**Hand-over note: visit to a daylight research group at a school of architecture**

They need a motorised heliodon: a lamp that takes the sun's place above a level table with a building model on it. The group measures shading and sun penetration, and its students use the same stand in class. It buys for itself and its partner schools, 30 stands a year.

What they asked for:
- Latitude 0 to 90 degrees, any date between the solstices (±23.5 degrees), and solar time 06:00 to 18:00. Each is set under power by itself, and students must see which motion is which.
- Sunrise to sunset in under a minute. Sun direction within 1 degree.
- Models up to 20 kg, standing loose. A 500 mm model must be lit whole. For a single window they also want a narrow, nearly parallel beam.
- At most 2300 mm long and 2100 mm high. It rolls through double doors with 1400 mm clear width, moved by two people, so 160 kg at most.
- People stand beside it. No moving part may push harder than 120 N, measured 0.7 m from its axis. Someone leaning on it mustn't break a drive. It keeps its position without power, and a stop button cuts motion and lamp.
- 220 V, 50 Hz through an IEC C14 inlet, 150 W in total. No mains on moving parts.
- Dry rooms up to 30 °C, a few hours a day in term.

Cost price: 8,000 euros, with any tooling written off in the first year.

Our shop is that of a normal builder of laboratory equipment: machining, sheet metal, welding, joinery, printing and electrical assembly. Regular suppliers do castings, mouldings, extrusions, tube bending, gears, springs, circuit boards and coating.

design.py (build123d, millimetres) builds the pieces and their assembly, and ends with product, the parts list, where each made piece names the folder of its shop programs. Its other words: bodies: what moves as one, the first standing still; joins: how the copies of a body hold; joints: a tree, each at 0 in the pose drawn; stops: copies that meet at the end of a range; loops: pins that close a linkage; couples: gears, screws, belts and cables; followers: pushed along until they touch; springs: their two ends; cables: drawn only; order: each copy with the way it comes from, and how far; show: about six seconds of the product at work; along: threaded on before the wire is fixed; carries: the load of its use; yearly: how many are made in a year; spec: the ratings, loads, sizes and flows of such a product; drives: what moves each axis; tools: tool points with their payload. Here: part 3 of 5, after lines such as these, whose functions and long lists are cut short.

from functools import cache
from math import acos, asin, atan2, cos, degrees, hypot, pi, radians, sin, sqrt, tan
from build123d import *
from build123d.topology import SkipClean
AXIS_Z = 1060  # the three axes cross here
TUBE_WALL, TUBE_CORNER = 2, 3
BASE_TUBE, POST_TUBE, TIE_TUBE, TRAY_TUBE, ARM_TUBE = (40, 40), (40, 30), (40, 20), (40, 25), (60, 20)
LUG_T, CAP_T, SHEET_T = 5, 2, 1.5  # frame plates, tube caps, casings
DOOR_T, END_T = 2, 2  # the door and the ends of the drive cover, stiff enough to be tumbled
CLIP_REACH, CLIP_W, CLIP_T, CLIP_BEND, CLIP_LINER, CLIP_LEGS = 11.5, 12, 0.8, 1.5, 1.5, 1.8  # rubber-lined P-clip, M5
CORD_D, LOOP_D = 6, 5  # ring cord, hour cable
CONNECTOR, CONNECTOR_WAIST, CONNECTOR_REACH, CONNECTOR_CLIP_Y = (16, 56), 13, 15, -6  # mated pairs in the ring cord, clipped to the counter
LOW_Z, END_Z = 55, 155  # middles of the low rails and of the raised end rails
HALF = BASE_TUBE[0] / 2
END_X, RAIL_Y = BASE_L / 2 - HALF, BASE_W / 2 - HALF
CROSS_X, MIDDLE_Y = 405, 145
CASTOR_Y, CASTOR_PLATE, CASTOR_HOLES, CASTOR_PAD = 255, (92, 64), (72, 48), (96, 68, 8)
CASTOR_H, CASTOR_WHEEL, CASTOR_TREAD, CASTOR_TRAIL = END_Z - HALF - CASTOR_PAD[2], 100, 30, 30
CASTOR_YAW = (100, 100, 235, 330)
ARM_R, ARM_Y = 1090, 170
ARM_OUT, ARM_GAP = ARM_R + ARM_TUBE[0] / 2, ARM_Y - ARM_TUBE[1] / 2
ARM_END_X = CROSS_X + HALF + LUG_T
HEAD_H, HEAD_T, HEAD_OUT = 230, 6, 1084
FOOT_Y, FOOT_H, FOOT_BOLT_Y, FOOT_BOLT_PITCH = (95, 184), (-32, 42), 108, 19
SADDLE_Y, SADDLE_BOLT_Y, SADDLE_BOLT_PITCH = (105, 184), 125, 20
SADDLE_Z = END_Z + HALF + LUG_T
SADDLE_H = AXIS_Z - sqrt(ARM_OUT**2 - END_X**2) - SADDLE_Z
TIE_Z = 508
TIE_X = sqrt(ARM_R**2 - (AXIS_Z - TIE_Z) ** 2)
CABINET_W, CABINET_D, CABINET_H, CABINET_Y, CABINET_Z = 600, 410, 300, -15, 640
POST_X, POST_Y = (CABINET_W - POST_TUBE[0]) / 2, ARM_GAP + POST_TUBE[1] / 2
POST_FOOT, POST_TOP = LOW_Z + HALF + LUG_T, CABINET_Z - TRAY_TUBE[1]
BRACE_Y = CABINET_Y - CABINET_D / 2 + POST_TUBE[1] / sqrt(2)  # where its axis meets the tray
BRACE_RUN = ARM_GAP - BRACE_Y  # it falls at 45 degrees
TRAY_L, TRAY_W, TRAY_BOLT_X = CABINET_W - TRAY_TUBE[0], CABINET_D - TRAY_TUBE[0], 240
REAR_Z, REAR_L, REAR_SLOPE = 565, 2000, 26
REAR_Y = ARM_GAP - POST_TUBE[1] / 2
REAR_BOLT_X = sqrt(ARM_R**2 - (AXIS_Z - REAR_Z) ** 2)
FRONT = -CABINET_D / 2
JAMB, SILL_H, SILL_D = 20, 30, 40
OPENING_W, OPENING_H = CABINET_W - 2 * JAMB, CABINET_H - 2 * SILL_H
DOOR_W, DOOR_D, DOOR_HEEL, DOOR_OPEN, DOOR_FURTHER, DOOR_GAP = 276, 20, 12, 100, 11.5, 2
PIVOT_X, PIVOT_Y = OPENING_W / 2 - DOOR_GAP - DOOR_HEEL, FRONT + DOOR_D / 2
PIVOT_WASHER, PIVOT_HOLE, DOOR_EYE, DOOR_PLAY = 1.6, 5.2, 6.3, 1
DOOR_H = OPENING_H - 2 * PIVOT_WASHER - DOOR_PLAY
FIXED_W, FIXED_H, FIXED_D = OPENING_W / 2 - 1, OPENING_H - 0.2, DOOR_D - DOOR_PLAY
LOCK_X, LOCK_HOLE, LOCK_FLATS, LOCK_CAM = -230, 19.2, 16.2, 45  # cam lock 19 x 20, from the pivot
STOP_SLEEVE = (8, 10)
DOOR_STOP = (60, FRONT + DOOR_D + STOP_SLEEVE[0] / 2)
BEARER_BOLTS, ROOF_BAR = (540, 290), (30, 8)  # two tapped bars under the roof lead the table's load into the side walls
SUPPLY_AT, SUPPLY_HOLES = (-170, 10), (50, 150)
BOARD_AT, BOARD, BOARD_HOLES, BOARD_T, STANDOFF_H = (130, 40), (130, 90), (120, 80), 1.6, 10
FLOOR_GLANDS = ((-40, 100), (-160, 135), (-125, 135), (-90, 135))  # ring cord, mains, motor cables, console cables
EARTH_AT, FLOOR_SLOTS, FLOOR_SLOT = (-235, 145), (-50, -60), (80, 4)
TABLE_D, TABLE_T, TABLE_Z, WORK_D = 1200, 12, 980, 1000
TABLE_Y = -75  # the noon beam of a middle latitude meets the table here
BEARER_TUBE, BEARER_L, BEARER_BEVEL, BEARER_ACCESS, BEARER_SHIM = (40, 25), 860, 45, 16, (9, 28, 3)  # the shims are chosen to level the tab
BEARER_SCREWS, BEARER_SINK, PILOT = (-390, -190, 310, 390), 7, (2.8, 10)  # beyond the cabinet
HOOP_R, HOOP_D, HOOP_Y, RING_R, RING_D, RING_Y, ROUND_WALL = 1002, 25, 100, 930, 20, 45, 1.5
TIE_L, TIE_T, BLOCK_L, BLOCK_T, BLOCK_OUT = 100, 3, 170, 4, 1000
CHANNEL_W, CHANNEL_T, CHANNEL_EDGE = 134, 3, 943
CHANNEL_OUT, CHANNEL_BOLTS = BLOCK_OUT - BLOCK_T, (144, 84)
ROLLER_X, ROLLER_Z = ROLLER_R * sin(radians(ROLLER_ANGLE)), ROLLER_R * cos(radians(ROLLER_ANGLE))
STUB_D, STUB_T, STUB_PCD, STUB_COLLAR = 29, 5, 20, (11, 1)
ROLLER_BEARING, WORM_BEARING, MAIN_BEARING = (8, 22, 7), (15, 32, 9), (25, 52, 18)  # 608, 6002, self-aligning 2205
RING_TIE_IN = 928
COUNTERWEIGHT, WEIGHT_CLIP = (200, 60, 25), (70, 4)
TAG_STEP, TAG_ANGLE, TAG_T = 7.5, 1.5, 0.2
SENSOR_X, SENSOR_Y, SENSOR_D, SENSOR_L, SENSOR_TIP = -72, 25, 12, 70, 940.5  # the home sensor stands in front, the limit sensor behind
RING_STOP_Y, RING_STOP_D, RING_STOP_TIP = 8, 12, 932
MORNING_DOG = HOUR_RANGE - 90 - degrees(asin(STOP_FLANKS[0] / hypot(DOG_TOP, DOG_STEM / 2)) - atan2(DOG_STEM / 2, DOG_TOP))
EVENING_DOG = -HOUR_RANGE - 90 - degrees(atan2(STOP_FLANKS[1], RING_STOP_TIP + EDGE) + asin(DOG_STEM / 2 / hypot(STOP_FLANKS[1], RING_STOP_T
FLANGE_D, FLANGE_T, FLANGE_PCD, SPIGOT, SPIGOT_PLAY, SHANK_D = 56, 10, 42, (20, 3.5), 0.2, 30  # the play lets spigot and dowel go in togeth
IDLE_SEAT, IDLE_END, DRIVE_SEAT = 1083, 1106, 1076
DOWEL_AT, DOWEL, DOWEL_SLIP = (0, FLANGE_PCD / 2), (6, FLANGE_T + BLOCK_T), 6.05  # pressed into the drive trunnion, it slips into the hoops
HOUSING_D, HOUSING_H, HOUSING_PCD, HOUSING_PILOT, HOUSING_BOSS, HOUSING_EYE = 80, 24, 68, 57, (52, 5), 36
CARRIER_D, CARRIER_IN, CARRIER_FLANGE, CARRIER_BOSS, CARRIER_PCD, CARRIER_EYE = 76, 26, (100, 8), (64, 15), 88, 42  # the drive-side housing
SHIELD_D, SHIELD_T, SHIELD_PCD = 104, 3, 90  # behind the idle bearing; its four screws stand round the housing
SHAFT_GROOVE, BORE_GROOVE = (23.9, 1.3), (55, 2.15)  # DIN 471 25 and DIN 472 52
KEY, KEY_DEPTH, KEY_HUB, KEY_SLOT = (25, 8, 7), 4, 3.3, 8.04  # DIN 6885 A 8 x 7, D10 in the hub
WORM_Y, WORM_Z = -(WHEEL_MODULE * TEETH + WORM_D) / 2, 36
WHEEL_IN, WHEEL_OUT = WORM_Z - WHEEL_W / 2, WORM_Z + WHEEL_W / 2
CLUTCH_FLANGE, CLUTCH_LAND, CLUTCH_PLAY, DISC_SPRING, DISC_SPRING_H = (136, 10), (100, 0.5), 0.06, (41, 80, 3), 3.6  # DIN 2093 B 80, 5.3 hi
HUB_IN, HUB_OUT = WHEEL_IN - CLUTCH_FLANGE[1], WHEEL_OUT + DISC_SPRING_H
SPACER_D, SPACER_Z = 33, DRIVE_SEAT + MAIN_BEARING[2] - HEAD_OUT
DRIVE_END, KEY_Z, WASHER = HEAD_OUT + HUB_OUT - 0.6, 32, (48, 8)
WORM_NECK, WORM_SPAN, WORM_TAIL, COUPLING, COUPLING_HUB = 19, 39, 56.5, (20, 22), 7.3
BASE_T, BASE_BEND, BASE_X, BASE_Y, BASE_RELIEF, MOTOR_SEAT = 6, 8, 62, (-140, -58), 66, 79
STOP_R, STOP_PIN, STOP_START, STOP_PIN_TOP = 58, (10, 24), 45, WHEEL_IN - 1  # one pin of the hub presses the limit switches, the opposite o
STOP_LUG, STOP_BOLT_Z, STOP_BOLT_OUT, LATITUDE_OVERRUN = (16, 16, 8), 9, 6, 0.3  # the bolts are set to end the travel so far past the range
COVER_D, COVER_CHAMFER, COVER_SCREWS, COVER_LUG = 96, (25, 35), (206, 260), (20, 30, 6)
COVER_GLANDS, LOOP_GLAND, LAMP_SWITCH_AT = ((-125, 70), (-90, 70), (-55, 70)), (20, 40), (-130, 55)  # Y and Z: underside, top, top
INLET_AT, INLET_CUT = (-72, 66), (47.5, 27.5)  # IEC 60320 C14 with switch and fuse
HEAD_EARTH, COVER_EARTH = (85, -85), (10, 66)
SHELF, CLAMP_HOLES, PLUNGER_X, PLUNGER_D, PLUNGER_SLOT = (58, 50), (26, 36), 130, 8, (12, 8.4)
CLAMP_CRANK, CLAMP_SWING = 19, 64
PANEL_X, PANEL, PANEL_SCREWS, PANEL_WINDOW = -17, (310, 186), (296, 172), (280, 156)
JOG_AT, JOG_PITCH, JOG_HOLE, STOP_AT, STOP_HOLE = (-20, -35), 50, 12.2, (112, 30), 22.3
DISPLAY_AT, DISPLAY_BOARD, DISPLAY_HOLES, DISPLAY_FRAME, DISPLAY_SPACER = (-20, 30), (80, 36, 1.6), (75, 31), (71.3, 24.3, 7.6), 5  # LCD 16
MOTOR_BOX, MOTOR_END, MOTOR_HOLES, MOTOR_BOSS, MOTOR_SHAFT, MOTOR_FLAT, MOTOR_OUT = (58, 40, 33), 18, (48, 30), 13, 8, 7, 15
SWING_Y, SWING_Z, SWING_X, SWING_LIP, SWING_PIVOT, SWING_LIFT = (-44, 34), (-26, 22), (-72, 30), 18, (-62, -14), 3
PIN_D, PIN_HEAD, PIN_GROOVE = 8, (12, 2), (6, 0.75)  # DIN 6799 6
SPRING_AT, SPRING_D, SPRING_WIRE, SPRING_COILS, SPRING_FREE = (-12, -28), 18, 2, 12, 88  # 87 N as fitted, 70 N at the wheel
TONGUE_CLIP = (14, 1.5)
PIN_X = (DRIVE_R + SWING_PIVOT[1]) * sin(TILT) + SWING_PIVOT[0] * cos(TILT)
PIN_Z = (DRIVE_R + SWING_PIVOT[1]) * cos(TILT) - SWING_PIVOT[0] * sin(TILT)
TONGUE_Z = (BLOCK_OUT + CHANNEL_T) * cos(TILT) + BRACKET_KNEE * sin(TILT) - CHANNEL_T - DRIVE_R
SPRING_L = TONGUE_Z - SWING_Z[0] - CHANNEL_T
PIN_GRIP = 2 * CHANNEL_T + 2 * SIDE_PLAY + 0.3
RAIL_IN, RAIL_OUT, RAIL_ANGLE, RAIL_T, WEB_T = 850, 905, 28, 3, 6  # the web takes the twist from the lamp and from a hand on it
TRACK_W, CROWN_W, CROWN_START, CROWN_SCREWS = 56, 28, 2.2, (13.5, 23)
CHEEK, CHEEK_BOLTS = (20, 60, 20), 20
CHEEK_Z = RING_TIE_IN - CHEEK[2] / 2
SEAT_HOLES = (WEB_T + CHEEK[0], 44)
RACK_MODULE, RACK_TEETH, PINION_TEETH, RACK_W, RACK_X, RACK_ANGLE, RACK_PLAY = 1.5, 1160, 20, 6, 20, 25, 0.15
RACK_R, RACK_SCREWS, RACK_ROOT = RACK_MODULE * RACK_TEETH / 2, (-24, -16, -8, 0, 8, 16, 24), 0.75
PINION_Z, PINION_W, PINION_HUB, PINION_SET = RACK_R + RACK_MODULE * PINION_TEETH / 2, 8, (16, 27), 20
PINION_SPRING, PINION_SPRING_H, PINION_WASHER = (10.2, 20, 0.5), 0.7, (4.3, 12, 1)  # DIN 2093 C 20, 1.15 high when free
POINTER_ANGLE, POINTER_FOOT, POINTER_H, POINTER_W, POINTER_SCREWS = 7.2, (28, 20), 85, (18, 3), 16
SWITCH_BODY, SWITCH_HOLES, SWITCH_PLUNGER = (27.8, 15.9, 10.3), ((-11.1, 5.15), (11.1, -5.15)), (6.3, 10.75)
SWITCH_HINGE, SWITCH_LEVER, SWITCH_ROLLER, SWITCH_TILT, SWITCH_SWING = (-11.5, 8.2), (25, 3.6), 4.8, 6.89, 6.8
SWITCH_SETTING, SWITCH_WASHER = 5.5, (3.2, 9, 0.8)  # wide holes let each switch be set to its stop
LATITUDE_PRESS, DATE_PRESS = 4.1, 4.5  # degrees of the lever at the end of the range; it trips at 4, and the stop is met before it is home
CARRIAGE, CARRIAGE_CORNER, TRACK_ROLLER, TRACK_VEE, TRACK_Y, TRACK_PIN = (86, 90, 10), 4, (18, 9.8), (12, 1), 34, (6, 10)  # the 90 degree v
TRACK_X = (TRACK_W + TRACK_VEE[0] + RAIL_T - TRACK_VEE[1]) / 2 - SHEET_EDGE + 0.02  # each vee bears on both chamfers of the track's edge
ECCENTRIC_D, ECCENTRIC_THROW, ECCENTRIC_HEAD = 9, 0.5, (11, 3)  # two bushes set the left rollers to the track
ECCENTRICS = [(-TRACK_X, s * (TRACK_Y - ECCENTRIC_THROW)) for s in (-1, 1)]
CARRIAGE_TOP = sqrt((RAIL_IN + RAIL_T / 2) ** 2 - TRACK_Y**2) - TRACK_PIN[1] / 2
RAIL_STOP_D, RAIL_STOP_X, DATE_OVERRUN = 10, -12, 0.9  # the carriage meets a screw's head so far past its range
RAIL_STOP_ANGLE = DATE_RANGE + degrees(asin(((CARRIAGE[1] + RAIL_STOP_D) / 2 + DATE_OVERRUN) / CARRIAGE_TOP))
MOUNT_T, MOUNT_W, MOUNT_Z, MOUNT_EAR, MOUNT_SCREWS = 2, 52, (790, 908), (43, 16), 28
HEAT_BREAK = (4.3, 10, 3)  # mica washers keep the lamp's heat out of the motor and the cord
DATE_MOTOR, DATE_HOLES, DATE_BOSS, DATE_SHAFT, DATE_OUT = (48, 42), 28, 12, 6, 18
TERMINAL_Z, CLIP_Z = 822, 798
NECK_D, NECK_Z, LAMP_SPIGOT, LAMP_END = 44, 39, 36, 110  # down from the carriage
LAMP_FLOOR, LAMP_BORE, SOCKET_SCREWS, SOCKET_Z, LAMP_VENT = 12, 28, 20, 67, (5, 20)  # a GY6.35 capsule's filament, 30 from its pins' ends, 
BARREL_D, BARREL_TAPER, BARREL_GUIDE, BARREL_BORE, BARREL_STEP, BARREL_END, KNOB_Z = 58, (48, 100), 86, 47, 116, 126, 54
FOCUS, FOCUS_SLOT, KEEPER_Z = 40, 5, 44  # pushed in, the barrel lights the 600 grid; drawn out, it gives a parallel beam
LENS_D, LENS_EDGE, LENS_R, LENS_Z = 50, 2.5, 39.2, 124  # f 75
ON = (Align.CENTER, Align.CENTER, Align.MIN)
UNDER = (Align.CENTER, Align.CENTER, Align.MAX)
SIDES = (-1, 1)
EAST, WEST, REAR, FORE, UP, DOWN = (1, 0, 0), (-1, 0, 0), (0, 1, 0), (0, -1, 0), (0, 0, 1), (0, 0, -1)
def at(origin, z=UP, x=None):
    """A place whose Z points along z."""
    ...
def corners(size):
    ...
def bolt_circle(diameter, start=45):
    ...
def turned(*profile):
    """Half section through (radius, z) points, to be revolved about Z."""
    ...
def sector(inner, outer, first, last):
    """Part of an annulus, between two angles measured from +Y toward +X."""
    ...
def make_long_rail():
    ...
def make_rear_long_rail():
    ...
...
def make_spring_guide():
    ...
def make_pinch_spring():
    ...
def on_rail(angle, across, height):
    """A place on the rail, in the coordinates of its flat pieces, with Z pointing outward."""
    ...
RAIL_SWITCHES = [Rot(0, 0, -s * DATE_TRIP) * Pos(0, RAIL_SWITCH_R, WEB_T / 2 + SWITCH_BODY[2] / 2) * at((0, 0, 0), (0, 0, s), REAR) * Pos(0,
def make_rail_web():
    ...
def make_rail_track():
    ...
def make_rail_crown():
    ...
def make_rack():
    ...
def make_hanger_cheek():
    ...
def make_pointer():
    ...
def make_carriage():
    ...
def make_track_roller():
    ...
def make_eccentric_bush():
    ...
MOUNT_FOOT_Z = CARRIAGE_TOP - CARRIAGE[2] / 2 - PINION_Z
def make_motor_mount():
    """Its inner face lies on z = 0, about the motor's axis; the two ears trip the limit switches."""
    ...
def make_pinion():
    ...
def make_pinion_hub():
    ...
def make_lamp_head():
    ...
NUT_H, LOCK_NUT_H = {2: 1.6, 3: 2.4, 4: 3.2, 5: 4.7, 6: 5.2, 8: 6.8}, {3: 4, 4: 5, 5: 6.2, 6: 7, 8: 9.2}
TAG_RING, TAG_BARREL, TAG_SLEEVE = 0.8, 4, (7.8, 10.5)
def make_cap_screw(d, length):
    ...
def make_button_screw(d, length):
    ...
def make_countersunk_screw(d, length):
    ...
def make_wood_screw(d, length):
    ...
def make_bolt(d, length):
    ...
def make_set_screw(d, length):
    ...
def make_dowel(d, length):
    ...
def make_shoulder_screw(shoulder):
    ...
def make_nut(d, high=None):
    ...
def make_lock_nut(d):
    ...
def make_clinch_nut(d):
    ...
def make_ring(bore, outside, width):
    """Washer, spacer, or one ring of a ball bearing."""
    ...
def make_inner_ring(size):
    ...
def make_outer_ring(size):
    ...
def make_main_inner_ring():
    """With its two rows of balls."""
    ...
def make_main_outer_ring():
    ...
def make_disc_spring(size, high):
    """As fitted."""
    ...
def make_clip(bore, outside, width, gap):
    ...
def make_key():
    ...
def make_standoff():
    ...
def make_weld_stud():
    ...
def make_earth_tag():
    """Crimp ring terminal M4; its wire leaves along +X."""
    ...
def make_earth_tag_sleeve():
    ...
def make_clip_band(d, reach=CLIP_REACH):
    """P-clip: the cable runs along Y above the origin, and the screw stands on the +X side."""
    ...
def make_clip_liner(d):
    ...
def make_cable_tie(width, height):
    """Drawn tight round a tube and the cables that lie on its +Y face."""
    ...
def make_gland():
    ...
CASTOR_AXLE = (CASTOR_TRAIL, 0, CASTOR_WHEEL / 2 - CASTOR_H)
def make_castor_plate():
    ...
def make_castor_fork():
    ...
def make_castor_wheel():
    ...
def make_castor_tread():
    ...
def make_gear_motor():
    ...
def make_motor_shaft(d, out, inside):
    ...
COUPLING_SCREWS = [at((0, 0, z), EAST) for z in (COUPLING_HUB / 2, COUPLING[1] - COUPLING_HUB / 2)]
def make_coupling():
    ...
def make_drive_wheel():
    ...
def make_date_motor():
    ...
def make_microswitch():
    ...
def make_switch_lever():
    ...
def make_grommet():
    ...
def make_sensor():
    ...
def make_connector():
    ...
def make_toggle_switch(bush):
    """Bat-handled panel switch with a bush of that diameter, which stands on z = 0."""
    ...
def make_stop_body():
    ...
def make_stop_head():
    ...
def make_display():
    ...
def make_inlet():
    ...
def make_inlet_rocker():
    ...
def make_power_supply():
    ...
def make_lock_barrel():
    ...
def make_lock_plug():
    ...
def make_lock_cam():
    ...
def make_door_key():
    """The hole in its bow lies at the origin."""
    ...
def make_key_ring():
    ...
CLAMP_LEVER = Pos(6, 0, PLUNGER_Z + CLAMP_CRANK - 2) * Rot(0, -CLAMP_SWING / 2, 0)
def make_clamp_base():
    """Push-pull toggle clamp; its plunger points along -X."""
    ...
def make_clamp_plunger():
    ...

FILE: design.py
def make_clamp_lever():
    with BuildPart() as lever:
        with BuildSketch(Plane.XZ):
            Polygon((-1.2, -CLAMP_CRANK), (1.2, -CLAMP_CRANK), (1.2, 8 - CLAMP_CRANK), (4, 0), (4, 30), (-4, 30), (-4, 0), (-1.2, 8 - CLAMP_CRANK), align=None)
            with Locations((0, -CLAMP_CRANK)):
                Circle(4)
        extrude(amount=2, both=True)
        with Locations(at((0, 0, 0), REAR)):
            Cylinder(2, 16)
            Cylinder(3.5, 11.8)
    return lever.part


def make_clamp_grip():
    with BuildPart() as grip:
        revolve(turned((0, 18), (5, 18), (8.5, 56), (7, 62), (3, 65), (0, 65)), axis=Axis.Z)
        Box(8, 4, 30, align=ON, mode=Mode.SUBTRACT)
    return grip.part


def make_lamp_socket():
    """GY6.35: two pins 6.35 apart."""
    with BuildPart() as socket:
        with BuildSketch():
            SlotOverall(27, 8, rotation=90)
            with GridLocations(0, SOCKET_SCREWS, 1, 2):
                Circle(3.2 / 2, mode=Mode.SUBTRACT)
        extrude(amount=3)
        Cylinder(6.5, 12, align=ON)
        with Locations(*[(s * 6.35 / 2, 0, 12) for s in SIDES]):
            Hole(1.25 / 2, 8)
    return socket.part


def make_bulb():
    with BuildPart() as bulb:
        revolve(turned((0, 0), (4.5, 0), (4.5, 10), (6, 14), (6, 32), (1.5, 37), (0, 37)), axis=Axis.Z)
        with GridLocations(6.35, 0, 2, 1):
            Cylinder(1.25 / 2, 7.5, align=UNDER)
    return bulb.part


def make_lens():
    crown = LENS_EDGE + LENS_R - sqrt(LENS_R**2 - (LENS_D / 2) ** 2)
    with BuildPart() as lens:
        with BuildSketch(Plane.XZ):
            with BuildLine():
                TangentArc((0, crown), (LENS_D / 2, LENS_EDGE), tangent=(1, 0))
                Polyline((LENS_D / 2, LENS_EDGE), (LENS_D / 2, 0), (0, 0), (0, crown))
            make_face()
        revolve(axis=Axis.Z)
    return lens.part


def make_focus_knob():
    with BuildPart() as knob:
        Cylinder(10, 10, align=ON)
        fillet(knob.edges().group_by(Axis.Z)[-1], 2)
        Cylinder(4 / 2, 10, align=UNDER)
    return knob.part


def make_lamp_terminal():
    with BuildPart() as terminal:
        Box(22, 20, 13, align=ON)
        with Locations((0, 0, 13)):
            CounterBoreHole(3.2 / 2, 3.5, 5)
            with GridLocations(15, 10, 2, 2):
                Hole(2, 3)
    return terminal.part


def make_tie_mount():
    with BuildPart() as mount:
        Box(25, 25, 2, align=ON)
        Box(10, 10, 6, align=ON)
    return mount.part


def make_hour_tag():
    with BuildPart() as tag:
        with BuildSketch(Plane((0, 0, HOOP_R), x_dir=UP, z_dir=EAST)):
            add(sector(HOOP_D / 2, HOOP_D / 2 + TAG_T, -140, 140))
        revolve(axis=Axis.Y, revolution_arc=TAG_ANGLE)
    return tag.part


# ---------------------------------------------------------------- where the pieces stand

CENTRE = Pos(0, 0, AXIS_Z)
FLIP = Rot(180, 0, 0)
FROM_ITS_SCREW, FROM_ITS_FAR_SCREW = (Pos(reach, 0) * Rot(0, 0, 180) for reach in (CLIP_REACH, CONNECTOR_REACH))  # a P-clip is placed by its screw
QUADRANTS = [(i, j) for i in SIDES for j in SIDES]


def station(angle):
    """A place at the ring centre whose Z points to that angle from the top, toward +X."""
    return CENTRE * Rot(0, angle, 0)


def spread(place, points, z=0):
    """Places at the (x, y) points of a place's plane z."""
    return [place * Pos(x, y, z) for x, y in points]


def behind(places, grip):
    """The places that face these from the far side of so much metal: a screw's nut, a nut's screw."""
    return [place * Pos(0, 0, -grip) * FLIP for place in places]


# Base and side frames
CASTOR_SEATS = [Pos(i * END_X, j * CASTOR_Y, CASTOR_H) for i, j in QUADRANTS]
CASTOR_PADS = [seat * Rot(0, 0, 90) for seat in CASTOR_SEATS]
CASTOR_FORKS = [seat * Rot(0, 0, yaw) for seat, yaw in zip(CASTOR_SEATS, CASTOR_YAW)]
CASTOR_WHEELS = [fork * at(CASTOR_AXLE, REAR) for fork in CASTOR_FORKS]
CASTOR_BOLTS = [bolt * FLIP for pad in CASTOR_PADS for bolt in spread(pad, corners(CASTOR_HOLES), -3)]
STUBS = {(i, j): at((i * END_X, j * RAIL_Y, (LOW_Z + END_Z) / 2), (i, 0, 0), UP) for i, j in QUADRANTS}
ARMS = {(i, j): at((0, j * ARM_Y, AXIS_Z), (0, -i, 0), (i, 0, 0)) for i, j in QUADRANTS}
FOOT_BOLTS = [at((i * ARM_END_X, j * FOOT_BOLT_Y, LOW_Z + s * FOOT_BOLT_PITCH / 2), (i, 0, 0), REAR) for i, j in QUADRANTS for s in SIDES]
SADDLE_BOLTS = [Pos(i * END_X + s * SADDLE_BOLT_PITCH / 2, j * SADDLE_BOLT_Y, SADDLE_Z) for i, j in QUADRANTS for s in SIDES]
LEFT, RIGHT = station(-90), station(90)
DRIVE, IDLE = LEFT * Pos(0, 0, HEAD_OUT), RIGHT * Pos(0, 0, HEAD_OUT)
CLAMP = at((HEAD_T + SHELF[0] / 2 - HEAD_OUT, 0, AXIS_Z + HEAD_H / 2), UP, WEST)

# Pedestal, cabinet and table
POST_BOLTS = [Pos(i * POST_X, y, POST_FOOT) for i in SIDES for y in (MIDDLE_Y, RAIL_Y)]
TRAY = Pos(0, CABINET_Y, CABINET_Z - TRAY_TUBE[1] / 2)
TRAY_BOLTS = [bolt * FLIP for bolt in spread(TRAY, corners((2 * TRAY_BOLT_X, TRAY_W)), -TRAY_TUBE[1] / 2)]
RAIL_POST_BOLTS, RAIL_ARM_BOLTS = ([at((i * x, ARM_GAP - POST_TUBE[1], REAR_Z), FORE) for i in SIDES] for x in (POST_X, REAR_BOLT_X))
BASE_SLEEVES, SADDLE_SLEEVES = ([bolt * Pos(0, 0, -LUG_T) for bolt in bolts] for bolts in (FOOT_BOLTS + POST_BOLTS, SADDLE_BOLTS))
POST_SLEEVES, ARM_SLEEVES = ([bolt * Pos(0, 0, -POST_TUBE[1]) for bolt in bolts] for bolts in (RAIL_POST_BOLTS, RAIL_ARM_BOLTS))
CABINET = Pos(0, CABINET_Y, CABINET_Z)
ROOF = CABINET * Pos(0, 0, CABINET_H) * Rot(0, 180, 0)
PIVOTS = [CABINET * Pos(PIVOT_X, PIVOT_Y, SILL_H), ROOF * Pos(-PIVOT_X, PIVOT_Y, SILL_H)]
DOOR = PIVOTS[0] * Rot(0, 0, DOOR_OPEN) * at((DOOR_HEEL - DOOR_W / 2, -DOOR_D / 2, PIVOT_WASHER + DOOR_H / 2), REAR, EAST)
LOCK = DOOR * Pos(DOOR_W / 2 - DOOR_HEEL + LOCK_X, 0) * FLIP
DOOR_KEY = LOCK * Pos(0, 0, 23)
SILL_STOP = CABINET * Pos(*DOOR_STOP, SILL_H)
SUPPLY = CABINET * Pos(*SUPPLY_AT, SHEET_T)
CONTROLLER = CABINET * Pos(*BOARD_AT, SHEET_T + STANDOFF_H)
STANDOFFS = spread(CONTROLLER, corners(BOARD_HOLES), -STANDOFF_H)
EARTH = CABINET * Pos(*EARTH_AT, SHEET_T)
CABINET_GLANDS = [gland * FLIP for gland in spread(CABINET, FLOOR_GLANDS)]
BEARER_Z = TABLE_Z - TABLE_T - BEARER_TUBE[1]
SHIMS = spread(CABINET, corners(BEARER_BOLTS), CABINET_H)
RAIL_TIES = [at((x, REAR_Y, REAR_Z), EAST, FORE) for x in (-350, -600, -830)]  # the cables hang under the rail, out of the arc rail's way
ARM_TIE = station(-90 - 19) * at((0, -ARM_Y, ARM_R), EAST, DOWN)
FRAME_MOUNTS = [Pos(-TIE_X, y, TIE_Z + TIE_TUBE[1] / 2) for y in (-140, -65)] + [station(-90 - 24) * at((0, -ARM_GAP, ARM_R), REAR, EAST)]

# Hoop frame and time ring
BLOCKS = [station(a) for a in (-90, 90, 0, 180)]

BLOCK_BOLTS = [bolt for block in BLOCKS for bolt in spread(block, corners(CHANNEL_BOLTS), BLOCK_OUT)]
BRACKET_BOLTS = [BLOCK_BOLTS.pop(2) * Pos(0, 0, CHANNEL_T) for _ in SIDES]
ROLLERS = [block * at((s * ROLLER_X, 0, ROLLER_Z), REAR, EAST) for block in BLOCKS for s in SIDES]
ROLLER_STUBS = [roller * end * Pos(0, 0, CHANNEL_T - CHANNEL_W / 2) for roller in ROLLERS for end in (Pos(), FLIP)]
ROLLER_BEARINGS = [stub * Pos(0, 0, STUB_T + STUB_COLLAR[1]) for stub in ROLLER_STUBS]
STUB_SCREWS = behind([p for stub in ROLLER_STUBS for p in spread(stub, bolt_circle(STUB_PCD, 0))], CHANNEL_T)
TRUNNION_SCREWS = [screw for block in BLOCKS[:2] for screw in spread(block, bolt_circle(FLANGE_PCD), BLOCK_OUT + FLANGE_T)]
SEATS = [station(a) * Pos(0, 0, RING_TIE_IN) for a in (0, 180)]
GROMMETS = [CENTRE * Pos(0, RING_Y, 0) * port for port in CORD_PORTS]
TAGS = [station(k * TAG_STEP - TAG_ANGLE / 2) * Pos(0, -HOOP_Y, 0) for k in range(-12, 13)]
SENSORS = [LEFT * Pos(SENSOR_X, s * SENSOR_Y, SENSOR_TIP) for s in SIDES]
RING_STOP = LEFT * Pos(SENSOR_X, RING_STOP_Y, CHANNEL_OUT - CHANNEL_T)
DOG_TIES = [station(a) * Pos(0, 0, RING_TIE_IN) for a in (MORNING_DOG, EVENING_DOG)]
LOWER_CLIP, UPPER_CLIP = CONNECTOR_CLIPS = [SEATS[1] * at((*WEIGHT_CLIP, -COUNTERWEIGHT[2]), DOWN, REAR), DOG_TIES[0] * at((0, CONNECTOR_CLIP_Y, 0), DOWN, FORE)]
CONNECTORS = [clip * at((CONNECTOR_REACH, 13.5, CONNECTOR_WAIST / 2 + CLIP_LINER + CLIP_T), REAR) for clip in CONNECTOR_CLIPS]  # either coiled cord can be changed by itself
DOGS = [tie * Pos(0, 0, TIE_T) for tie in DOG_TIES + [LEFT * Pos(0, 0, RING_TIE_IN) * Rot(0, 0, 180)]]  # the third is turned round: it passes the pin, and marks home

# Latitude drive
MAIN_BEARINGS = [LEFT * Pos(0, 0, DRIVE_SEAT), RIGHT * Pos(0, 0, IDLE_SEAT)]
WORM = DRIVE * at((0, WORM_Y, WORM_Z), EAST, REAR)
PILLOWS = [DRIVE * at((s * WORM_SPAN, WORM_Y, WORM_Z), (-s, 0, 0), (0, -s, 0)) for s in SIDES]
WORM_BEARINGS = [pillow * Pos(0, 0, -WORM_BEARING[2]) for pillow in PILLOWS]
COVER_LUGS = [DRIVE * Pos(x, y) * Rot(0, 0, 0 if x > 0 else 180) for x, y in corners(COVER_SCREWS)]
COVER_ENDS = [DRIVE * at((0, y, 0), FORE, EAST) for y in (END_T - ARM_Y - ARM_TUBE[1] / 2, ARM_Y + ARM_TUBE[1] / 2)]
INLET = COVER_ENDS[0] * Pos(*INLET_AT, END_T)
HEAD_GLANDS = [DRIVE * at((-HEAD_H / 2, y, z), WEST) for y, z in COVER_GLANDS] + [DRIVE * at((HEAD_H / 2, *LOOP_GLAND), EAST)]
LAMP_SWITCH = DRIVE * at((HEAD_H / 2 - SHEET_T, *LAMP_SWITCH_AT), EAST)
WORM_COUPLING = WORM * Pos(0, 0, MOTOR_OUT - MOTOR_SEAT - COUPLING_HUB) * Rot(0, 0, 180)
STOP_BOLTS = [DRIVE * face * Pos(0, 0, -4) for face in STOP_FACES]
STOP_LUGS = [bolt * Pos(0, 0, -STOP_BOLT_OUT) for bolt in STOP_BOLTS]
LATITUDE_LIMITS = [DRIVE * place for place in LATITUDE_SWITCHES]
LATITUDE_LIMIT_SCREWS = spread(DRIVE, switch_holes(LATITUDE_SWITCHES), SWITCH_BODY[2])

# Control panel
CONTROLS = DRIVE * PANEL_SEAT
PANEL_FIXINGS = spread(CONTROLS, corners(PANEL_SCREWS), SHEET_T)
TOGGLES = spread(CONTROLS, JOGS)
STOP = CONTROLS * Pos(*STOP_AT, SHEET_T)
DISPLAY = CONTROLS * Pos(*DISPLAY_AT, -DISPLAY_SPACER)
DISPLAY_SCREWS = spread(DISPLAY, corners(DISPLAY_HOLES), DISPLAY_SPACER + SHEET_T)
DISPLAY_GRIP = SHEET_T + DISPLAY_SPACER + DISPLAY_BOARD[2]

# Earth studs: drive cover, frame, cabinet side, door
WELD_STUDS = [COVER_ENDS[0] * at((*COVER_EARTH, 0), DOWN, WEST), DRIVE * at((*HEAD_EARTH, 0), UP, FORE), CABINET * at((CABINET_W / 2 - SHEET_T, -160, 95), WEST, DOWN),
              DOOR * at((DOOR_W / 2 - DOOR_HEEL - 45, 70, DOOR_T), UP, EAST)]
EARTH_TAGS = [stud * Pos(0, 0, 1) for stud in WELD_STUDS] + [EARTH * Pos(0, 0, NUT_H[4])]

# Hour drive
SWING = LEFT * ARM_IN_BLOCK
SWING_PINS = [LEFT * at((PIN_X, y - s * CHANNEL_T, PIN_Z), (0, s, 0), EAST) for s, y in zip(SIDES, SWING_Y)]
LOOP_CLIP = SWING * at((*TONGUE_CLIP, TONGUE_Z + CHANNEL_T), UP, FORE)
SPRING = SWING * Pos(*SPRING_AT, SWING_Z[0] + CHANNEL_T)
DRIVE_WHEEL = SWING * at((0, RING_Y, 0), REAR, EAST)
GEAR_MOTORS = [DRIVE * LATITUDE_MOTOR, SWING * HOUR_MOTOR]

# Arc rail, carriage and lamp
RAIL = CENTRE * at((0, 0, 0), EAST, REAR)
CHEEK_SCREWS = [CENTRE * at((-WEB_T / 2 - CHEEK[0], s * CHEEK_BOLTS / 2, CHEEK_Z), WEST) for s in SIDES]
POINTER = RAIL * on_rail(-POINTER_ANGLE, 0, RAIL_OUT)
RAIL_STOPS = [RAIL * on_rail(s * RAIL_STOP_ANGLE, RAIL_STOP_X, RAIL_IN) * FLIP for s in SIDES]
DATE_LIMITS = [RAIL * place for place in RAIL_SWITCHES]
DATE_LIMIT_SCREWS = spread(RAIL, switch_holes(RAIL_SWITCHES), WEB_T / 2 + SWITCH_BODY[2])
LIMITS, LIMITS_PRESSED = LATITUDE_LIMITS + DATE_LIMITS, (LATITUDE_PRESS, 0, 0, 0)
LIMIT_WASHERS = behind(LATITUDE_LIMIT_SCREWS, SWITCH_BODY[2] + HEAD_T) + behind(DATE_LIMIT_SCREWS, SWITCH_BODY[2] + WEB_T)
TIE_MOUNTS = [RAIL * on_rail(a, 0, RAIL_OUT) for a in (-26, -16, -5)] + FRAME_MOUNTS
CROWN_FIXINGS = [RAIL * on_rail(s * a, 0, RAIL_OUT) for s in SIDES for a in CROWN_SCREWS]
SLIDER = CENTRE * Pos(0, 0, CARRIAGE_TOP)
TRACK_PINS = spread(SLIDER, corners((2 * TRACK_X, 2 * TRACK_Y)))
BUSHES = [SLIDER * Pos(x, y, -CARRIAGE[2]) * Rot(0, 0, 0 if y > 0 else 180) for x, y in ECCENTRICS]
BUSH_SCREWS = [bush * at((0, ECCENTRIC_D / 2 - 0.02 + 6, CARRIAGE[2] / 2), REAR) for bush in BUSHES]
MOUNT = CENTRE * at((CARRIAGE[0] / 2 + HEAT_BREAK[2], 0, PINION_Z), EAST, REAR)
MOUNT_FEET = spread(MOUNT, [(s * MOUNT_SCREWS / 2, MOUNT_FOOT_Z) for s in SIDES])
DATE_DRIVE = MOUNT * at((0, 0, MOUNT_T), DOWN, FORE)
PINION = CENTRE * at((RACK_X - PINION_W / 2, 0, PINION_Z), EAST, DOWN)
TERMINAL = MOUNT * Pos(0, TERMINAL_Z - PINION_Z, MOUNT_T)
CARRIAGE_CLIP = MOUNT * Pos(-CLIP_REACH, CLIP_Z - PINION_Z, MOUNT_T)
LAMP = SLIDER * Pos(0, 0, -CARRIAGE[2]) * FLIP
KNOBS = [LAMP * at((s * (LAMP_SPIGOT / 2 - 0.04 + 10), 0, KNOB_Z), (s, 0, 0)) for s in SIDES]
KEEPER = LAMP * at((0, -NECK_D / 2, KEEPER_Z), FORE)

if __name__ == "__main__":
    end_rail, right_stub, left_stub, cross_member, castor_pad = make_end_rail(), make_right_stub(), make_left_stub(), make_cross_member(), make_castor_pad()
    front_arm, rear_arm, arm_cap, arm_tie, arm_foot, saddle, saddle_plate = make_front_arm(), make_rear_arm(), make_arm_cap(), make_arm_tie(), make_arm_foot(), make_saddle(), make_saddle_plate()
    post, post_foot, gusset, brace, tray_rail, tray_side, rail_cap = make_post(), make_post_foot(), make_gusset(), make_brace(), make_tray_rail(), make_tray_side(), make_rail_cap()
    base_sleeve, saddle_sleeve, arm_sleeve, rail_sleeve, tray_sleeve = make_base_sleeve(), make_saddle_sleeve(), make_arm_sleeve(), make_rail_sleeve(), make_tray_sleeve()
    half_hoop, hoop_tie, block_plate, channel, dog_tie, hour_dog = make_half_hoop(), make_hoop_tie(), make_block_plate(), make_channel(), make_dog_tie(), make_hour_dog()
    guide_roller, roller_stub, ring_tie, ring_seat, table_bearer = make_guide_roller(), make_roller_stub(), make_ring_tie(), make_ring_seat(), make_table_bearer()
    worm_pillow, cover_lug, rail_crown, hanger_cheek, track_roller = make_worm_pillow(), make_cover_lug(), make_rail_crown(), make_hanger_cheek(), make_track_roller()
    bearing_shield, roof_bar, stop_lug, eccentric_bush = make_bearing_shield(), make_roof_bar(), make_stop_lug(), make_eccentric_bush()
    switch_lever, grommet, sensor, connector = make_switch_lever(), make_grommet(), make_sensor(), make_connector()
    castor_plate, castor_fork, castor_wheel, castor_tread = make_castor_plate(), make_castor_fork(), make_castor_wheel(), make_castor_tread()
    gear_motor, motor_shaft, microswitch, toggle = make_gear_motor(), make_motor_shaft(MOTOR_SHAFT, MOTOR_OUT, 20), make_microswitch(), make_toggle_switch(12)
    gland, gland_nut, standoff, nylon_washer = make_gland(), make_nut(16, 5), make_standoff(), make_ring(6.4, 12, PIVOT_WASHER)
    stop_pin, swing_pin, hour_tag, tie_mount, focus_knob = make_dowel(*STOP_PIN), make_swing_pin(), make_hour_tag(), make_tie_mount(), make_focus_knob()
    weld_stud, ring_terminal, terminal_sleeve = make_weld_stud(), make_earth_tag(), make_earth_tag_sleeve()
    connector_clip, connector_clip_liner = make_clip_band(CONNECTOR_WAIST, CONNECTOR_REACH), make_clip_liner(CONNECTOR_WAIST)
    rail_tie, main_inner, main_outer = make_cable_tie(*POST_TUBE[::-1]), make_main_inner_ring(), make_main_outer_ring()
    door_key, shoulder_screw, e_clip = make_door_key(), make_shoulder_screw(TRACK_PIN[1]), make_clip(PIN_GROOVE[0], 12, 0.7, 5.2)
    set_screw, table_screw, thin_nut, jam_nut = make_set_screw(4, 6), make_wood_screw(4, 35), make_nut(12, 6), make_nut(6, 3)
    inner, outer = ({size: make(size) for size in (ROLLER_BEARING, WORM_BEARING)} for make in (make_inner_ring, make_outer_ring))
    bolt, cap, button, sunk = (cache(make) for make in (make_bolt, make_cap_screw, make_button_screw, make_countersunk_screw))
    nut, lock_nut, clinch_nut, ring = (cache(make) for make in (make_nut, make_lock_nut, make_clinch_nut, make_ring))

    assembly = Compound(children=[
        Pos(0, -RAIL_Y, LOW_Z) * make_long_rail(),  # Long rail-1
        Pos(0, RAIL_Y, LOW_Z) * make_rear_long_rail(),  # Rear long rail-1
        *[at((i * END_X, 0, END_Z), UP, REAR) * end_rail for i in SIDES],  # End rail
        *[STUBS[i, -i] * right_stub for i in SIDES],  # Right stub
        *[STUBS[i, i] * left_stub for i in SIDES],  # Left stub
        *[at((i * CROSS_X, 0, LOW_Z), EAST, REAR) * cross_member for i in SIDES],  # Cross member
        Pos(0, MIDDLE_Y, LOW_Z) * make_middle_rail(),  # Middle rail-1
        *[place * base_sleeve for place in BASE_SLEEVES],  # Base sleeve
        *[place * saddle_sleeve for place in SADDLE_SLEEVES],  # Saddle sleeve
        *[place * castor_pad for place in CASTOR_PADS],  # Castor pad
        *[place * castor_plate for place in CASTOR_PADS],  # Castor plate
        *[place * castor_fork for place in CASTOR_FORKS],  # Castor fork
        *[place * castor_wheel for place in CASTOR_WHEELS],  # Castor wheel
        *[place * castor_tread for place in CASTOR_WHEELS],  # Castor tread
        *[place * bolt(8, 12) for place in CASTOR_BOLTS],  # Castor bolt
        *[ARMS[i, -1] * front_arm for i in SIDES],  # Front arm
        *[ARMS[i, 1] * rear_arm for i in SIDES],  # Rear arm
        *[Pos(i * ARM_R, j * ARM_Y, AXIS_Z + HEAD_H / 2 - CAP_T) * arm_cap for i, j in QUADRANTS],  # Arm cap
        *[at((i * TIE_X, 0, TIE_Z), UP, (0, i, 0)) * arm_tie for i in SIDES],  # Arm tie
        *[at((i * (ARM_END_X - LUG_T / 2), 0, LOW_Z), (j, 0, 0), (0, j, 0)) * arm_foot for i, j in QUADRANTS],  # Arm foot
        *[at((i * END_X, j * ARM_Y, SADDLE_Z + SADDLE_H / 2), (0, i, 0), UP) * saddle for i, j in QUADRANTS],  # Saddle
        *[at((i * END_X, 0, SADDLE_Z - LUG_T), UP, (0, j, 0)) * saddle_plate for i, j in QUADRANTS],  # Saddle plate
        DRIVE * make_drive_head_plate(),  # Drive head plate-1
        IDLE * make_idle_head_plate(),  # Idle head plate-1
        CLAMP * make_clamp_shelf(),  # Clamp shelf-1
        *[place * bolt(8, 60) for place in FOOT_BOLTS],  # Foot bolt
        *[place * lock_nut(8) for place in behind(FOOT_BOLTS, LUG_T + 2 * HALF)],  # Foot nut
        *[place * bolt(6, 55) for place in SADDLE_BOLTS],  # Saddle bolt
        *[place * lock_nut(6) for place in behind(SADDLE_BOLTS, LUG_T + 2 * HALF)],  # Saddle nut
        *[at((i * POST_X, POST_Y, (POST_TOP + POST_FOOT) / 2), REAR, UP) * post for i in SIDES],  # Post
        *[Pos(i * POST_X, 0, POST_FOOT - LUG_T) * post_foot for i in SIDES],  # Post foot
        *[at((i * POST_X, ARM_GAP + POST_TUBE[1], POST_FOOT), EAST, REAR) * gusset for i in SIDES],  # Gusset
        *[at((i * POST_X, BRACE_Y + BRACE_RUN / 2, POST_TOP - BRACE_RUN / 2), (0, 1, 1), (0, 1, -1)) * brace for i in SIDES],  # Brace
        *[TRAY * Rot(0, 0, a) * Pos(0, TRAY_W / 2) * tray_rail for a in (180, 0)],  # Tray rail
        *[TRAY * Rot(0, 0, a) * Pos(0, TRAY_L / 2) * tray_side for a in (90, -90)],  # Tray side
        *[place * bolt(8, 60) for place in POST_BOLTS],  # Post bolt
        *[place * lock_nut(8) for place in behind(POST_BOLTS, LUG_T + 2 * HALF)],  # Post nut
        at((0, REAR_Y, REAR_Z), FORE, EAST) * make_rear_rail(),  # Rear rail-1
        *[Pos(i * REAR_L / 2, REAR_Y, REAR_Z) * Rot(0, i * (90 + REAR_SLOPE), 90) * rail_cap for i in SIDES],  # Rail cap
        *[place * arm_sleeve for place in ARM_SLEEVES],  # Arm sleeve
        *[place * rail_sleeve for place in POST_SLEEVES + RAIL_POST_BOLTS + RAIL_ARM_BOLTS],  # Rail sleeve
        *[place * tray_sleeve for place in TRAY_BOLTS],  # Tray sleeve
        *[place * bolt(8, 75) for place in RAIL_POST_BOLTS],  # Rail post bolt
        *[place * bolt(8, 65) for place in RAIL_ARM_BOLTS],  # Rail arm bolt
        *[place * lock_nut(8) for place in behind(RAIL_POST_BOLTS, 2 * POST_TUBE[1]) + behind(RAIL_ARM_BOLTS, POST_TUBE[1] + ARM_TUBE[1])],  # Rail nut
        CABINET * make_cabinet_shell(),  # Cabinet shell-1
        CABINET * make_cabinet_floor(),  # Cabinet floor-1
        ROOF * make_cabinet_roof(),  # Cabinet roof-1
        *[ROOF * Pos(0, s * BEARER_BOLTS[1] / 2, SHEET_T) * roof_bar for s in SIDES],  # Roof bar
        CABINET * at(((FIXED_W - OPENING_W) / 2, FRONT, CABINET_H / 2), REAR, EAST) * make_fixed_panel(),  # Fixed panel-1
        *[place * bolt(6, 35) for place in TRAY_BOLTS],  # Tray bolt
        *[place * clinch_nut(6) for place in behind(TRAY_BOLTS, TRAY_TUBE[1] + SHEET_T)],  # Tray nut
        DOOR * make_door(),  # Door-1
        *[place * shoulder_screw for place in PIVOTS],  # Pivot screw
        *[place * nylon_washer for place in PIVOTS],  # Pivot washer
        *[place * ring(5.3, 10, 1) for place in behind(PIVOTS, SHEET_T)],  # Sill washer
        *[place * lock_nut(5) for place in behind(PIVOTS, SHEET_T + 1)],  # Pivot nut
        SILL_STOP * ring(4.3, *STOP_SLEEVE),  # Door stop-1
        SILL_STOP * Pos(0, 0, STOP_SLEEVE[1]) * button(4, 16),  # Door stop screw-1
        behind([SILL_STOP], SHEET_T)[0] * clinch_nut(4),  # Sill nut-1
        LOCK * make_lock_barrel(),  # Lock barrel-1
        behind([LOCK], DOOR_T)[0] * make_nut(19, 3),  # Lock nut-1
        LOCK * make_lock_plug(),  # Lock plug-1
        LOCK * Rot(0, 0, -90) * make_lock_cam(),  # Lock cam-1
        DOOR_KEY * door_key,  # Door key-1
        DOOR_KEY * Pos(0, -11) * make_key_ring(),  # Key ring-1
        DOOR_KEY * Pos(0, -22) * Rot(-90, 0, 0) * door_key,  # Spare key-1
        CONTROLS * make_control_panel(),  # Control panel-1
        *[place * clinch_nut(4) for place in behind(PANEL_FIXINGS, 2 * SHEET_T)],  # Panel nut
        *[place * button(4, 6) for place in PANEL_FIXINGS],  # Panel screw
        *[place * toggle for place in TOGGLES],  # Jog switch
        *[place * Pos(0, 0, SHEET_T) * thin_nut for place in TOGGLES],  # Switch nut
        STOP * make_stop_body(),  # Stop button-1
        STOP * make_stop_head(),  # Stop button head-1
        behind([STOP], SHEET_T)[0] * make_nut(22, 6),  # Stop button nut-1
        DISPLAY * make_display(),  # Display-1
        *[place * ring(2.2, 4, DISPLAY_SPACER) for place in spread(DISPLAY, corners(DISPLAY_HOLES))],  # Display spacer
        *[place * cap(2, 12) for place in DISPLAY_SCREWS],  # Display screw
        *[place * nut(2) for place in behind(DISPLAY_SCREWS, DISPLAY_GRIP)],  # Display nut
        SUPPLY * make_power_supply(),  # Power supply-1
        *[place * button(4, 5) for place in behind(spread(SUPPLY, corners(SUPPLY_HOLES)), SHEET_T)],  # Supply screw
        CONTROLLER * make_controller_board(),  # Controller board-1
        *[place * standoff for place in STANDOFFS],  # Standoff
        *[place * button(3, 6) for place in behind(STANDOFFS, SHEET_T)],  # Standoff screw
        *[place * button(3, 6) for place in spread(CONTROLLER, corners(BOARD_HOLES), BOARD_T)],  # Board screw
        behind([EARTH], SHEET_T)[0] * button(4, 16),  # Earth stud-1
        EARTH * nut(4),  # Earth stud nut-1
        *[place * weld_stud for place in WELD_STUDS],  # Weld stud
        *[place * ring_terminal for place in EARTH_TAGS],  # Earth tag
        *[place * terminal_sleeve for place in EARTH_TAGS],  # Earth tag sleeve
        *[place * Pos(0, 0, TAG_RING) * lock_nut(4) for place in EARTH_TAGS],  # Earth nut
        *[place * rail_tie for place in RAIL_TIES],  # Rail cable tie
        ARM_TIE * make_cable_tie(*ARM_TUBE),  # Arm cable tie-1
        *[place * gland for place in CABINET_GLANDS + HEAD_GLANDS],  # Cable gland
        *[place * gland_nut for place in behind(CABINET_GLANDS + HEAD_GLANDS, SHEET_T)],  # Gland nut
        Pos(0, TABLE_Y, TABLE_Z) * make_table(),  # Table-1
        *[place * ring(*BEARER_SHIM) for place in SHIMS],  # Bearer shim
        *[at((i * BEARER_BOLTS[0] / 2, TABLE_Y, BEARER_Z + BEARER_TUBE[1] / 2), UP, REAR) * table_bearer for i in SIDES],  # Table bearer
        *[place * Pos(0, 0, BEARER_SHIM[2] + TUBE_WALL) * cap(8, 16) for place in SHIMS],  # Bearer screw
        *[Pos(x, TABLE_Y + y, BEARER_Z + BEARER_SINK / 2 - 4) * FLIP * table_screw for x, y in TABLE_SCREWS],  # Table screw
        *[station(a) * Pos(0, j * HOOP_Y, 0) * half_hoop for j in SIDES for a in (180, 0)],  # Half hoop
        *[station(a) * Pos(0, 0, BLOCK_OUT + TIE_T) * hoop_tie for a in range(45, 360, 90)],  # Hoop tie
        LEFT * Pos(0, 0, BLOCK_OUT) * make_sensor_plate(),  # Sensor plate-1

        RIGHT * Pos(0, 0, BLOCK_OUT) * make_trunnion_plate(),  # Trunnion plate-1
        *[block * Pos(0, 0, BLOCK_OUT) * block_plate for block in BLOCKS[2:]],  # Block plate
        *[block * Pos(0, 0, CHANNEL_OUT) * channel for block in BLOCKS],  # Channel
        *[place * button(6, 12) for place in BLOCK_BOLTS],  # Channel screw
        *[place * clinch_nut(6) for place in behind(BLOCK_BOLTS, BLOCK_T + CHANNEL_T)],  # Channel nut
        *[place * guide_roller for place in ROLLERS],  # Guide roller
        *[place * roller_stub for place in ROLLER_STUBS],  # Roller stub
        *[place * inner[ROLLER_BEARING] for place in ROLLER_BEARINGS],  # Roller bearing inner
        *[place * outer[ROLLER_BEARING] for place in ROLLER_BEARINGS],  # Roller bearing outer
        *[place * button(4, 8) for place in STUB_SCREWS],  # Stub screw
        *[place * hour_tag for place in TAGS],  # Hour tag
        *[place * sensor for place in SENSORS],  # Ring sensor
        *[place * Pos(0, 0, BLOCK_OUT - SENSOR_TIP) * thin_nut for place in SENSORS],  # Sensor nut
        RING_STOP * make_ring_stop(),  # Ring stop-1
        RING_STOP * Pos(0, 0, CHANNEL_T + BLOCK_T) * button(6, 20),  # Ring stop screw-1
        CENTRE * Pos(0, -RING_Y, 0) * make_front_ring_tube(),  # Front ring tube-1
        CENTRE * Pos(0, RING_Y, 0) * make_rear_ring_tube(),  # Rear ring tube-1
        *[place * grommet for place in GROMMETS],  # Cord grommet
        *[block * Pos(0, 0, RING_TIE_IN) * ring_tie for block in BLOCKS[:2]],  # Ring tie
        *[place * ring_seat for place in SEATS],  # Ring seat
        *[place * dog_tie for place in DOG_TIES],  # Dog tie
        *[place * hour_dog for place in DOGS],  # Hour dog
        *[place * connector for place in CONNECTORS],  # Cord connector
        SEATS[1] * make_counterweight(),  # Counterweight-1
        CARRIAGE_CLIP * FROM_ITS_SCREW * make_clip_band(CORD_D),  # Cord clip-1
        CARRIAGE_CLIP * FROM_ITS_SCREW * make_clip_liner(CORD_D),  # Cord clip liner-1
        LOOP_CLIP * FROM_ITS_SCREW * make_clip_band(LOOP_D),  # Loop clip-1
        LOOP_CLIP * FROM_ITS_SCREW * make_clip_liner(LOOP_D),  # Loop clip liner-1
        *[place * FROM_ITS_FAR_SCREW * connector_clip for place in CONNECTOR_CLIPS],  # Connector clip
        *[place * FROM_ITS_FAR_SCREW * connector_clip_liner for place in CONNECTOR_CLIPS],  # Connector clip liner
        *[place * Pos(0, 0, CLIP_LEGS) * button(5, 12) for place in (LOWER_CLIP, CARRIAGE_CLIP, LOOP_CLIP, UPPER_CLIP)],  # Clip screw
        *[place * lock_nut(5) for place in behind([CARRIAGE_CLIP], MOUNT_T) + behind([LOOP_CLIP], CHANNEL_T) + behind([UPPER_CLIP], TIE_T)],  # Clip nut
        *[place * cap(5, 12) for seat in SEATS for place in spread(seat, corners(SEAT_HOLES), TIE_T)],  # Seat screw
        LEFT * Pos(0, 0, BLOCK_OUT) * make_drive_trunnion(),  # Drive trunnion-1
        RIGHT * Pos(0, 0, BLOCK_OUT) * make_idle_trunnion(),  # Idle trunnion-1
        LEFT * Pos(*DOWEL_AT, BLOCK_OUT - BLOCK_T) * make_dowel(*DOWEL),  # Trunnion dowel-1
        *[place * cap(6, 25) for place in TRUNNION_SCREWS],  # Trunnion screw
        *[place * clinch_nut(6) for place in behind(TRUNNION_SCREWS, FLANGE_T + BLOCK_T + CHANNEL_T)],  # Trunnion nut
        *[place * main_inner for place in MAIN_BEARINGS],  # Main bearing inner
        *[place * main_outer for place in MAIN_BEARINGS],  # Main bearing outer
        MAIN_BEARINGS[1] * Pos(0, 0, MAIN_BEARING[2]) * make_clip(SHAFT_GROOVE[0], 30, 1.2, 3),  # Shaft circlip-1
        MAIN_BEARINGS[0] * Pos(0, 0, MAIN_BEARING[2]) * make_clip(46, BORE_GROOVE[0], 2, 10),  # Bore circlip-1
        IDLE * make_idle_housing(),  # Idle housing-1
        *[place * cap(5, 30) for place in spread(IDLE, bolt_circle(HOUSING_PCD, 0), HOUSING_H)],  # Idle housing screw
        *[IDLE * Rot(0, 0, a) * Pos(0, 0, -HEAD_T - SHIELD_T) * bearing_shield for a in (45, 225)],  # Bearing shield
        *[place * button(3, 10) for place in spread(IDLE, bolt_circle(SHIELD_PCD, 0))],  # Shield screw
        DRIVE * make_drive_housing(),  # Drive housing-1
        *[place * cap(5, 16) for place in spread(DRIVE, bolt_circle(CARRIER_PCD, 0), CARRIER_FLANGE[1])],  # Drive housing screw
        DRIVE * Pos(0, 0, SPACER_Z) * make_wheel_spacer(),  # Wheel spacer-1
        DRIVE * at((MAIN_BEARING[0] / 2 - KEY_DEPTH, 0, KEY_Z), EAST, UP) * make_key(),  # Wheel key-1
        DRIVE * make_clutch_hub(),  # Clutch hub-1
        DRIVE * Pos(0, 0, WORM_Z) * make_worm_wheel(),  # Worm wheel-1
        DRIVE * Pos(0, 0, WHEEL_OUT) * make_disc_spring(DISC_SPRING, DISC_SPRING_H),  # Clutch spring-1
        DRIVE * Pos(0, 0, HUB_OUT) * make_shaft_washer(),  # Shaft washer-1
        DRIVE * Pos(0, 0, HUB_OUT + WASHER[1]) * bolt(8, 25),  # Shaft screw-1
        *[place * stop_pin for place in spread(DRIVE, STOP_PINS, STOP_PIN_TOP - STOP_PIN[1])],  # Stop pin
        *[place * stop_lug for place in STOP_LUGS],  # Stop lug
        *[place * bolt(6, 16) for place in STOP_BOLTS],  # Stop bolt
        *[place * jam_nut for place in STOP_LUGS],  # Stop bolt nut
        *[place * microswitch for place in LIMITS],  # Limit switch
        *[place * Pos(*SWITCH_HINGE) * Rot(0, 0, -pressed) * Pos(*SWITCH_HINGE).inverse() * switch_lever for place, pressed in zip(LIMITS, LIMITS_PRESSED)],  # Limit switch lever
        *[place * cap(3, 25) for place in LATITUDE_LIMIT_SCREWS],  # Latitude switch screw
        *[place * cap(3, 25) for place in DATE_LIMIT_SCREWS],  # Date switch screw
        *[place * ring(*SWITCH_WASHER) for place in LIMIT_WASHERS],  # Limit switch washer
        *[place * Pos(0, 0, SWITCH_WASHER[2]) * lock_nut(3) for place in LIMIT_WASHERS],  # Limit switch nut
        DRIVE * make_worm_base(),  # Worm base-1
        *[place * bolt(6, 12) for place in behind(spread(DRIVE, WORM_BOLTS), HEAD_T)],  # Worm base bolt
        WORM * make_worm(),  # Worm-1
        WORM_COUPLING * make_coupling(),  # Worm coupling-1
        *[WORM_COUPLING * place * Pos(0, 0, MOTOR_FLAT - MOTOR_SHAFT / 2 + 6) * set_screw for place in COUPLING_SCREWS],  # Coupling screw
        *[place * worm_pillow for place in PILLOWS],  # Worm pillow
        *[place * inner[WORM_BEARING] for place in WORM_BEARINGS],  # Worm bearing inner
        *[place * outer[WORM_BEARING] for place in WORM_BEARINGS],  # Worm bearing outer
        *[place * FLIP * sunk(5, 16) for place in spread(DRIVE, PILLOW_HOLES)],  # Pillow screw
        GEAR_MOTORS[0] * gear_motor,  # Latitude motor-1
        GEAR_MOTORS[0] * motor_shaft,  # Latitude motor shaft-1
        *[place * cap(4, 10) for place in spread(GEAR_MOTORS[0], MOTOR_SCREWS, BASE_T)],  # Latitude motor screw
        DRIVE * make_drive_cover(),  # Drive cover-1
        COVER_ENDS[0] * make_inlet_end(),  # Inlet end-1
        COVER_ENDS[1] * make_cover_end(),  # Cover end-1
        *[place * cover_lug for place in COVER_LUGS],  # Cover lug
        *[place * button(6, 12) for place in behind(COVER_LUGS, HEAD_T)],  # Cover screw
        INLET * make_inlet(),  # Mains inlet-1
        INLET * make_inlet_rocker(),  # Mains switch-1
        LAMP_SWITCH * make_toggle_switch(6),  # Lamp switch-1
        LAMP_SWITCH * Pos(0, 0, SHEET_T) * make_nut(6, 3.2),  # Lamp switch nut-1
        CLAMP * make_clamp_base(),  # Transit clamp-1
        CLAMP * make_clamp_plunger(),  # Clamp plunger-1
        CLAMP * CLAMP_LEVER * make_clamp_lever(),  # Clamp lever-1
        CLAMP * CLAMP_LEVER * make_clamp_grip(),  # Clamp grip-1
        *[place * button(4, 8) for place in spread(CLAMP, corners(CLAMP_HOLES), 2.5)],  # Clamp screw
        LEFT * Pos(0, 0, BLOCK_OUT) * make_hour_bracket(),  # Hour bracket-1
        *[place * button(6, 16) for place in BRACKET_BOLTS],  # Bracket screw
        *[place * clinch_nut(6) for place in behind(BRACKET_BOLTS, BLOCK_T + 2 * CHANNEL_T)],  # Bracket nut
        SWING * make_swing_arm(),  # Swing arm-1
        *[place * swing_pin for place in SWING_PINS],  # Swing pin
        *[place * Pos(0, 0, PIN_GRIP) * e_clip for place in SWING_PINS],  # Swing pin clip
        SPRING * make_pinch_spring(),  # Pinch spring-1
        SPRING * Pos(0, 0, SPRING_L) * make_spring_guide(),  # Spring guide-1
        SPRING * Pos(0, 0, SPRING_L + CHANNEL_T) * button(5, 12),  # Guide screw-1
        GEAR_MOTORS[1] * gear_motor,  # Hour motor-1
        GEAR_MOTORS[1] * motor_shaft,  # Hour motor shaft-1
        *[place * sunk(4, 8) for place in spread(GEAR_MOTORS[1], MOTOR_SCREWS, CHANNEL_T)],  # Hour motor screw
        DRIVE_WHEEL * make_drive_wheel(),  # Drive wheel-1
        RAIL * make_rail_web(),  # Rail web-1
        RAIL * make_rail_track(),  # Rail track-1
        *[RAIL * Rot(0, a, 0) * rail_crown for a in (180, 0)],  # Rail crown
        *[place * cap(2, 8) for place in CROWN_FIXINGS],  # Crown screw
        RAIL * Pos(0, 0, RACK_X) * make_rack(),  # Rack-1
        *[RAIL * on_rail(a, RACK_X, RAIL_IN) * FLIP * button(3, 10) for a in RACK_SCREWS],  # Rack screw
        *[CENTRE * Pos(i * (WEB_T + CHEEK[0]) / 2, 0, CHEEK_Z) * hanger_cheek for i in SIDES],  # Hanger cheek
        *[place * cap(5, 55) for place in CHEEK_SCREWS],  # Cheek screw
        *[place * lock_nut(5) for place in behind(CHEEK_SCREWS, WEB_T + 2 * CHEEK[0])],  # Cheek nut
        POINTER * make_pointer(),  # Pointer-1
        *[POINTER * Pos(s * POINTER_SCREWS / 2, 0, SHEET_T) * button(3, 5) for s in SIDES],  # Pointer screw
        *[place * cap(6, 12) for place in RAIL_STOPS],  # Rail stop
        *[place * lock_nut(6) for place in behind(RAIL_STOPS, RAIL_T)],  # Rail stop nut
        *[place * tie_mount for place in TIE_MOUNTS],  # Tie mount
        SLIDER * make_carriage(),  # Carriage-1
        *[place * eccentric_bush for place in BUSHES],  # Eccentric bush
        *[place * set_screw for place in BUSH_SCREWS],  # Bush screw
        *[place * shoulder_screw for place in TRACK_PINS],  # Track pin
        *[place * Pos(0, 0, TRACK_PIN[1] / 2) * track_roller for place in TRACK_PINS],  # Track roller
        MOUNT * make_motor_mount(),  # Motor mount-1
        *[place * FLIP * ring(*HEAT_BREAK) for place in MOUNT_FEET],  # Heat break
        *[place * Pos(0, 0, MOUNT_T) * button(4, 12) for place in MOUNT_FEET],  # Mount screw
        DATE_DRIVE * make_date_motor(),  # Date motor-1
        DATE_DRIVE * make_motor_shaft(DATE_SHAFT, DATE_OUT, 15),  # Date motor shaft-1
        *[place * button(3, 6) for place in spread(DATE_DRIVE, bolt_circle(DATE_HOLES), MOUNT_T)],  # Date motor screw
        PINION * make_pinion(),  # Pinion-1
        PINION * make_pinion_hub(),  # Pinion hub-1
        PINION * FLIP * make_disc_spring(PINION_SPRING, PINION_SPRING_H),  # Pinion spring-1
        PINION * Pos(0, 0, -PINION_SPRING_H) * FLIP * ring(*PINION_WASHER),  # Pinion washer-1
        PINION * Pos(0, 0, -PINION_SPRING_H - PINION_WASHER[2]) * FLIP * button(4, 8),  # Pinion screw-1
        PINION * at((3 * DATE_SHAFT / 8 + 6, 0, PINION_SET), EAST) * set_screw,  # Pinion set screw-1
        TERMINAL * make_lamp_terminal(),  # Lamp terminal-1
        TERMINAL * Pos(0, 0, 8) * cap(3, 16),  # Terminal screw-1
        behind([TERMINAL], MOUNT_T)[0] * nut(3),  # Terminal nut-1
        LAMP * make_lamp_head(),  # Lamp head-1
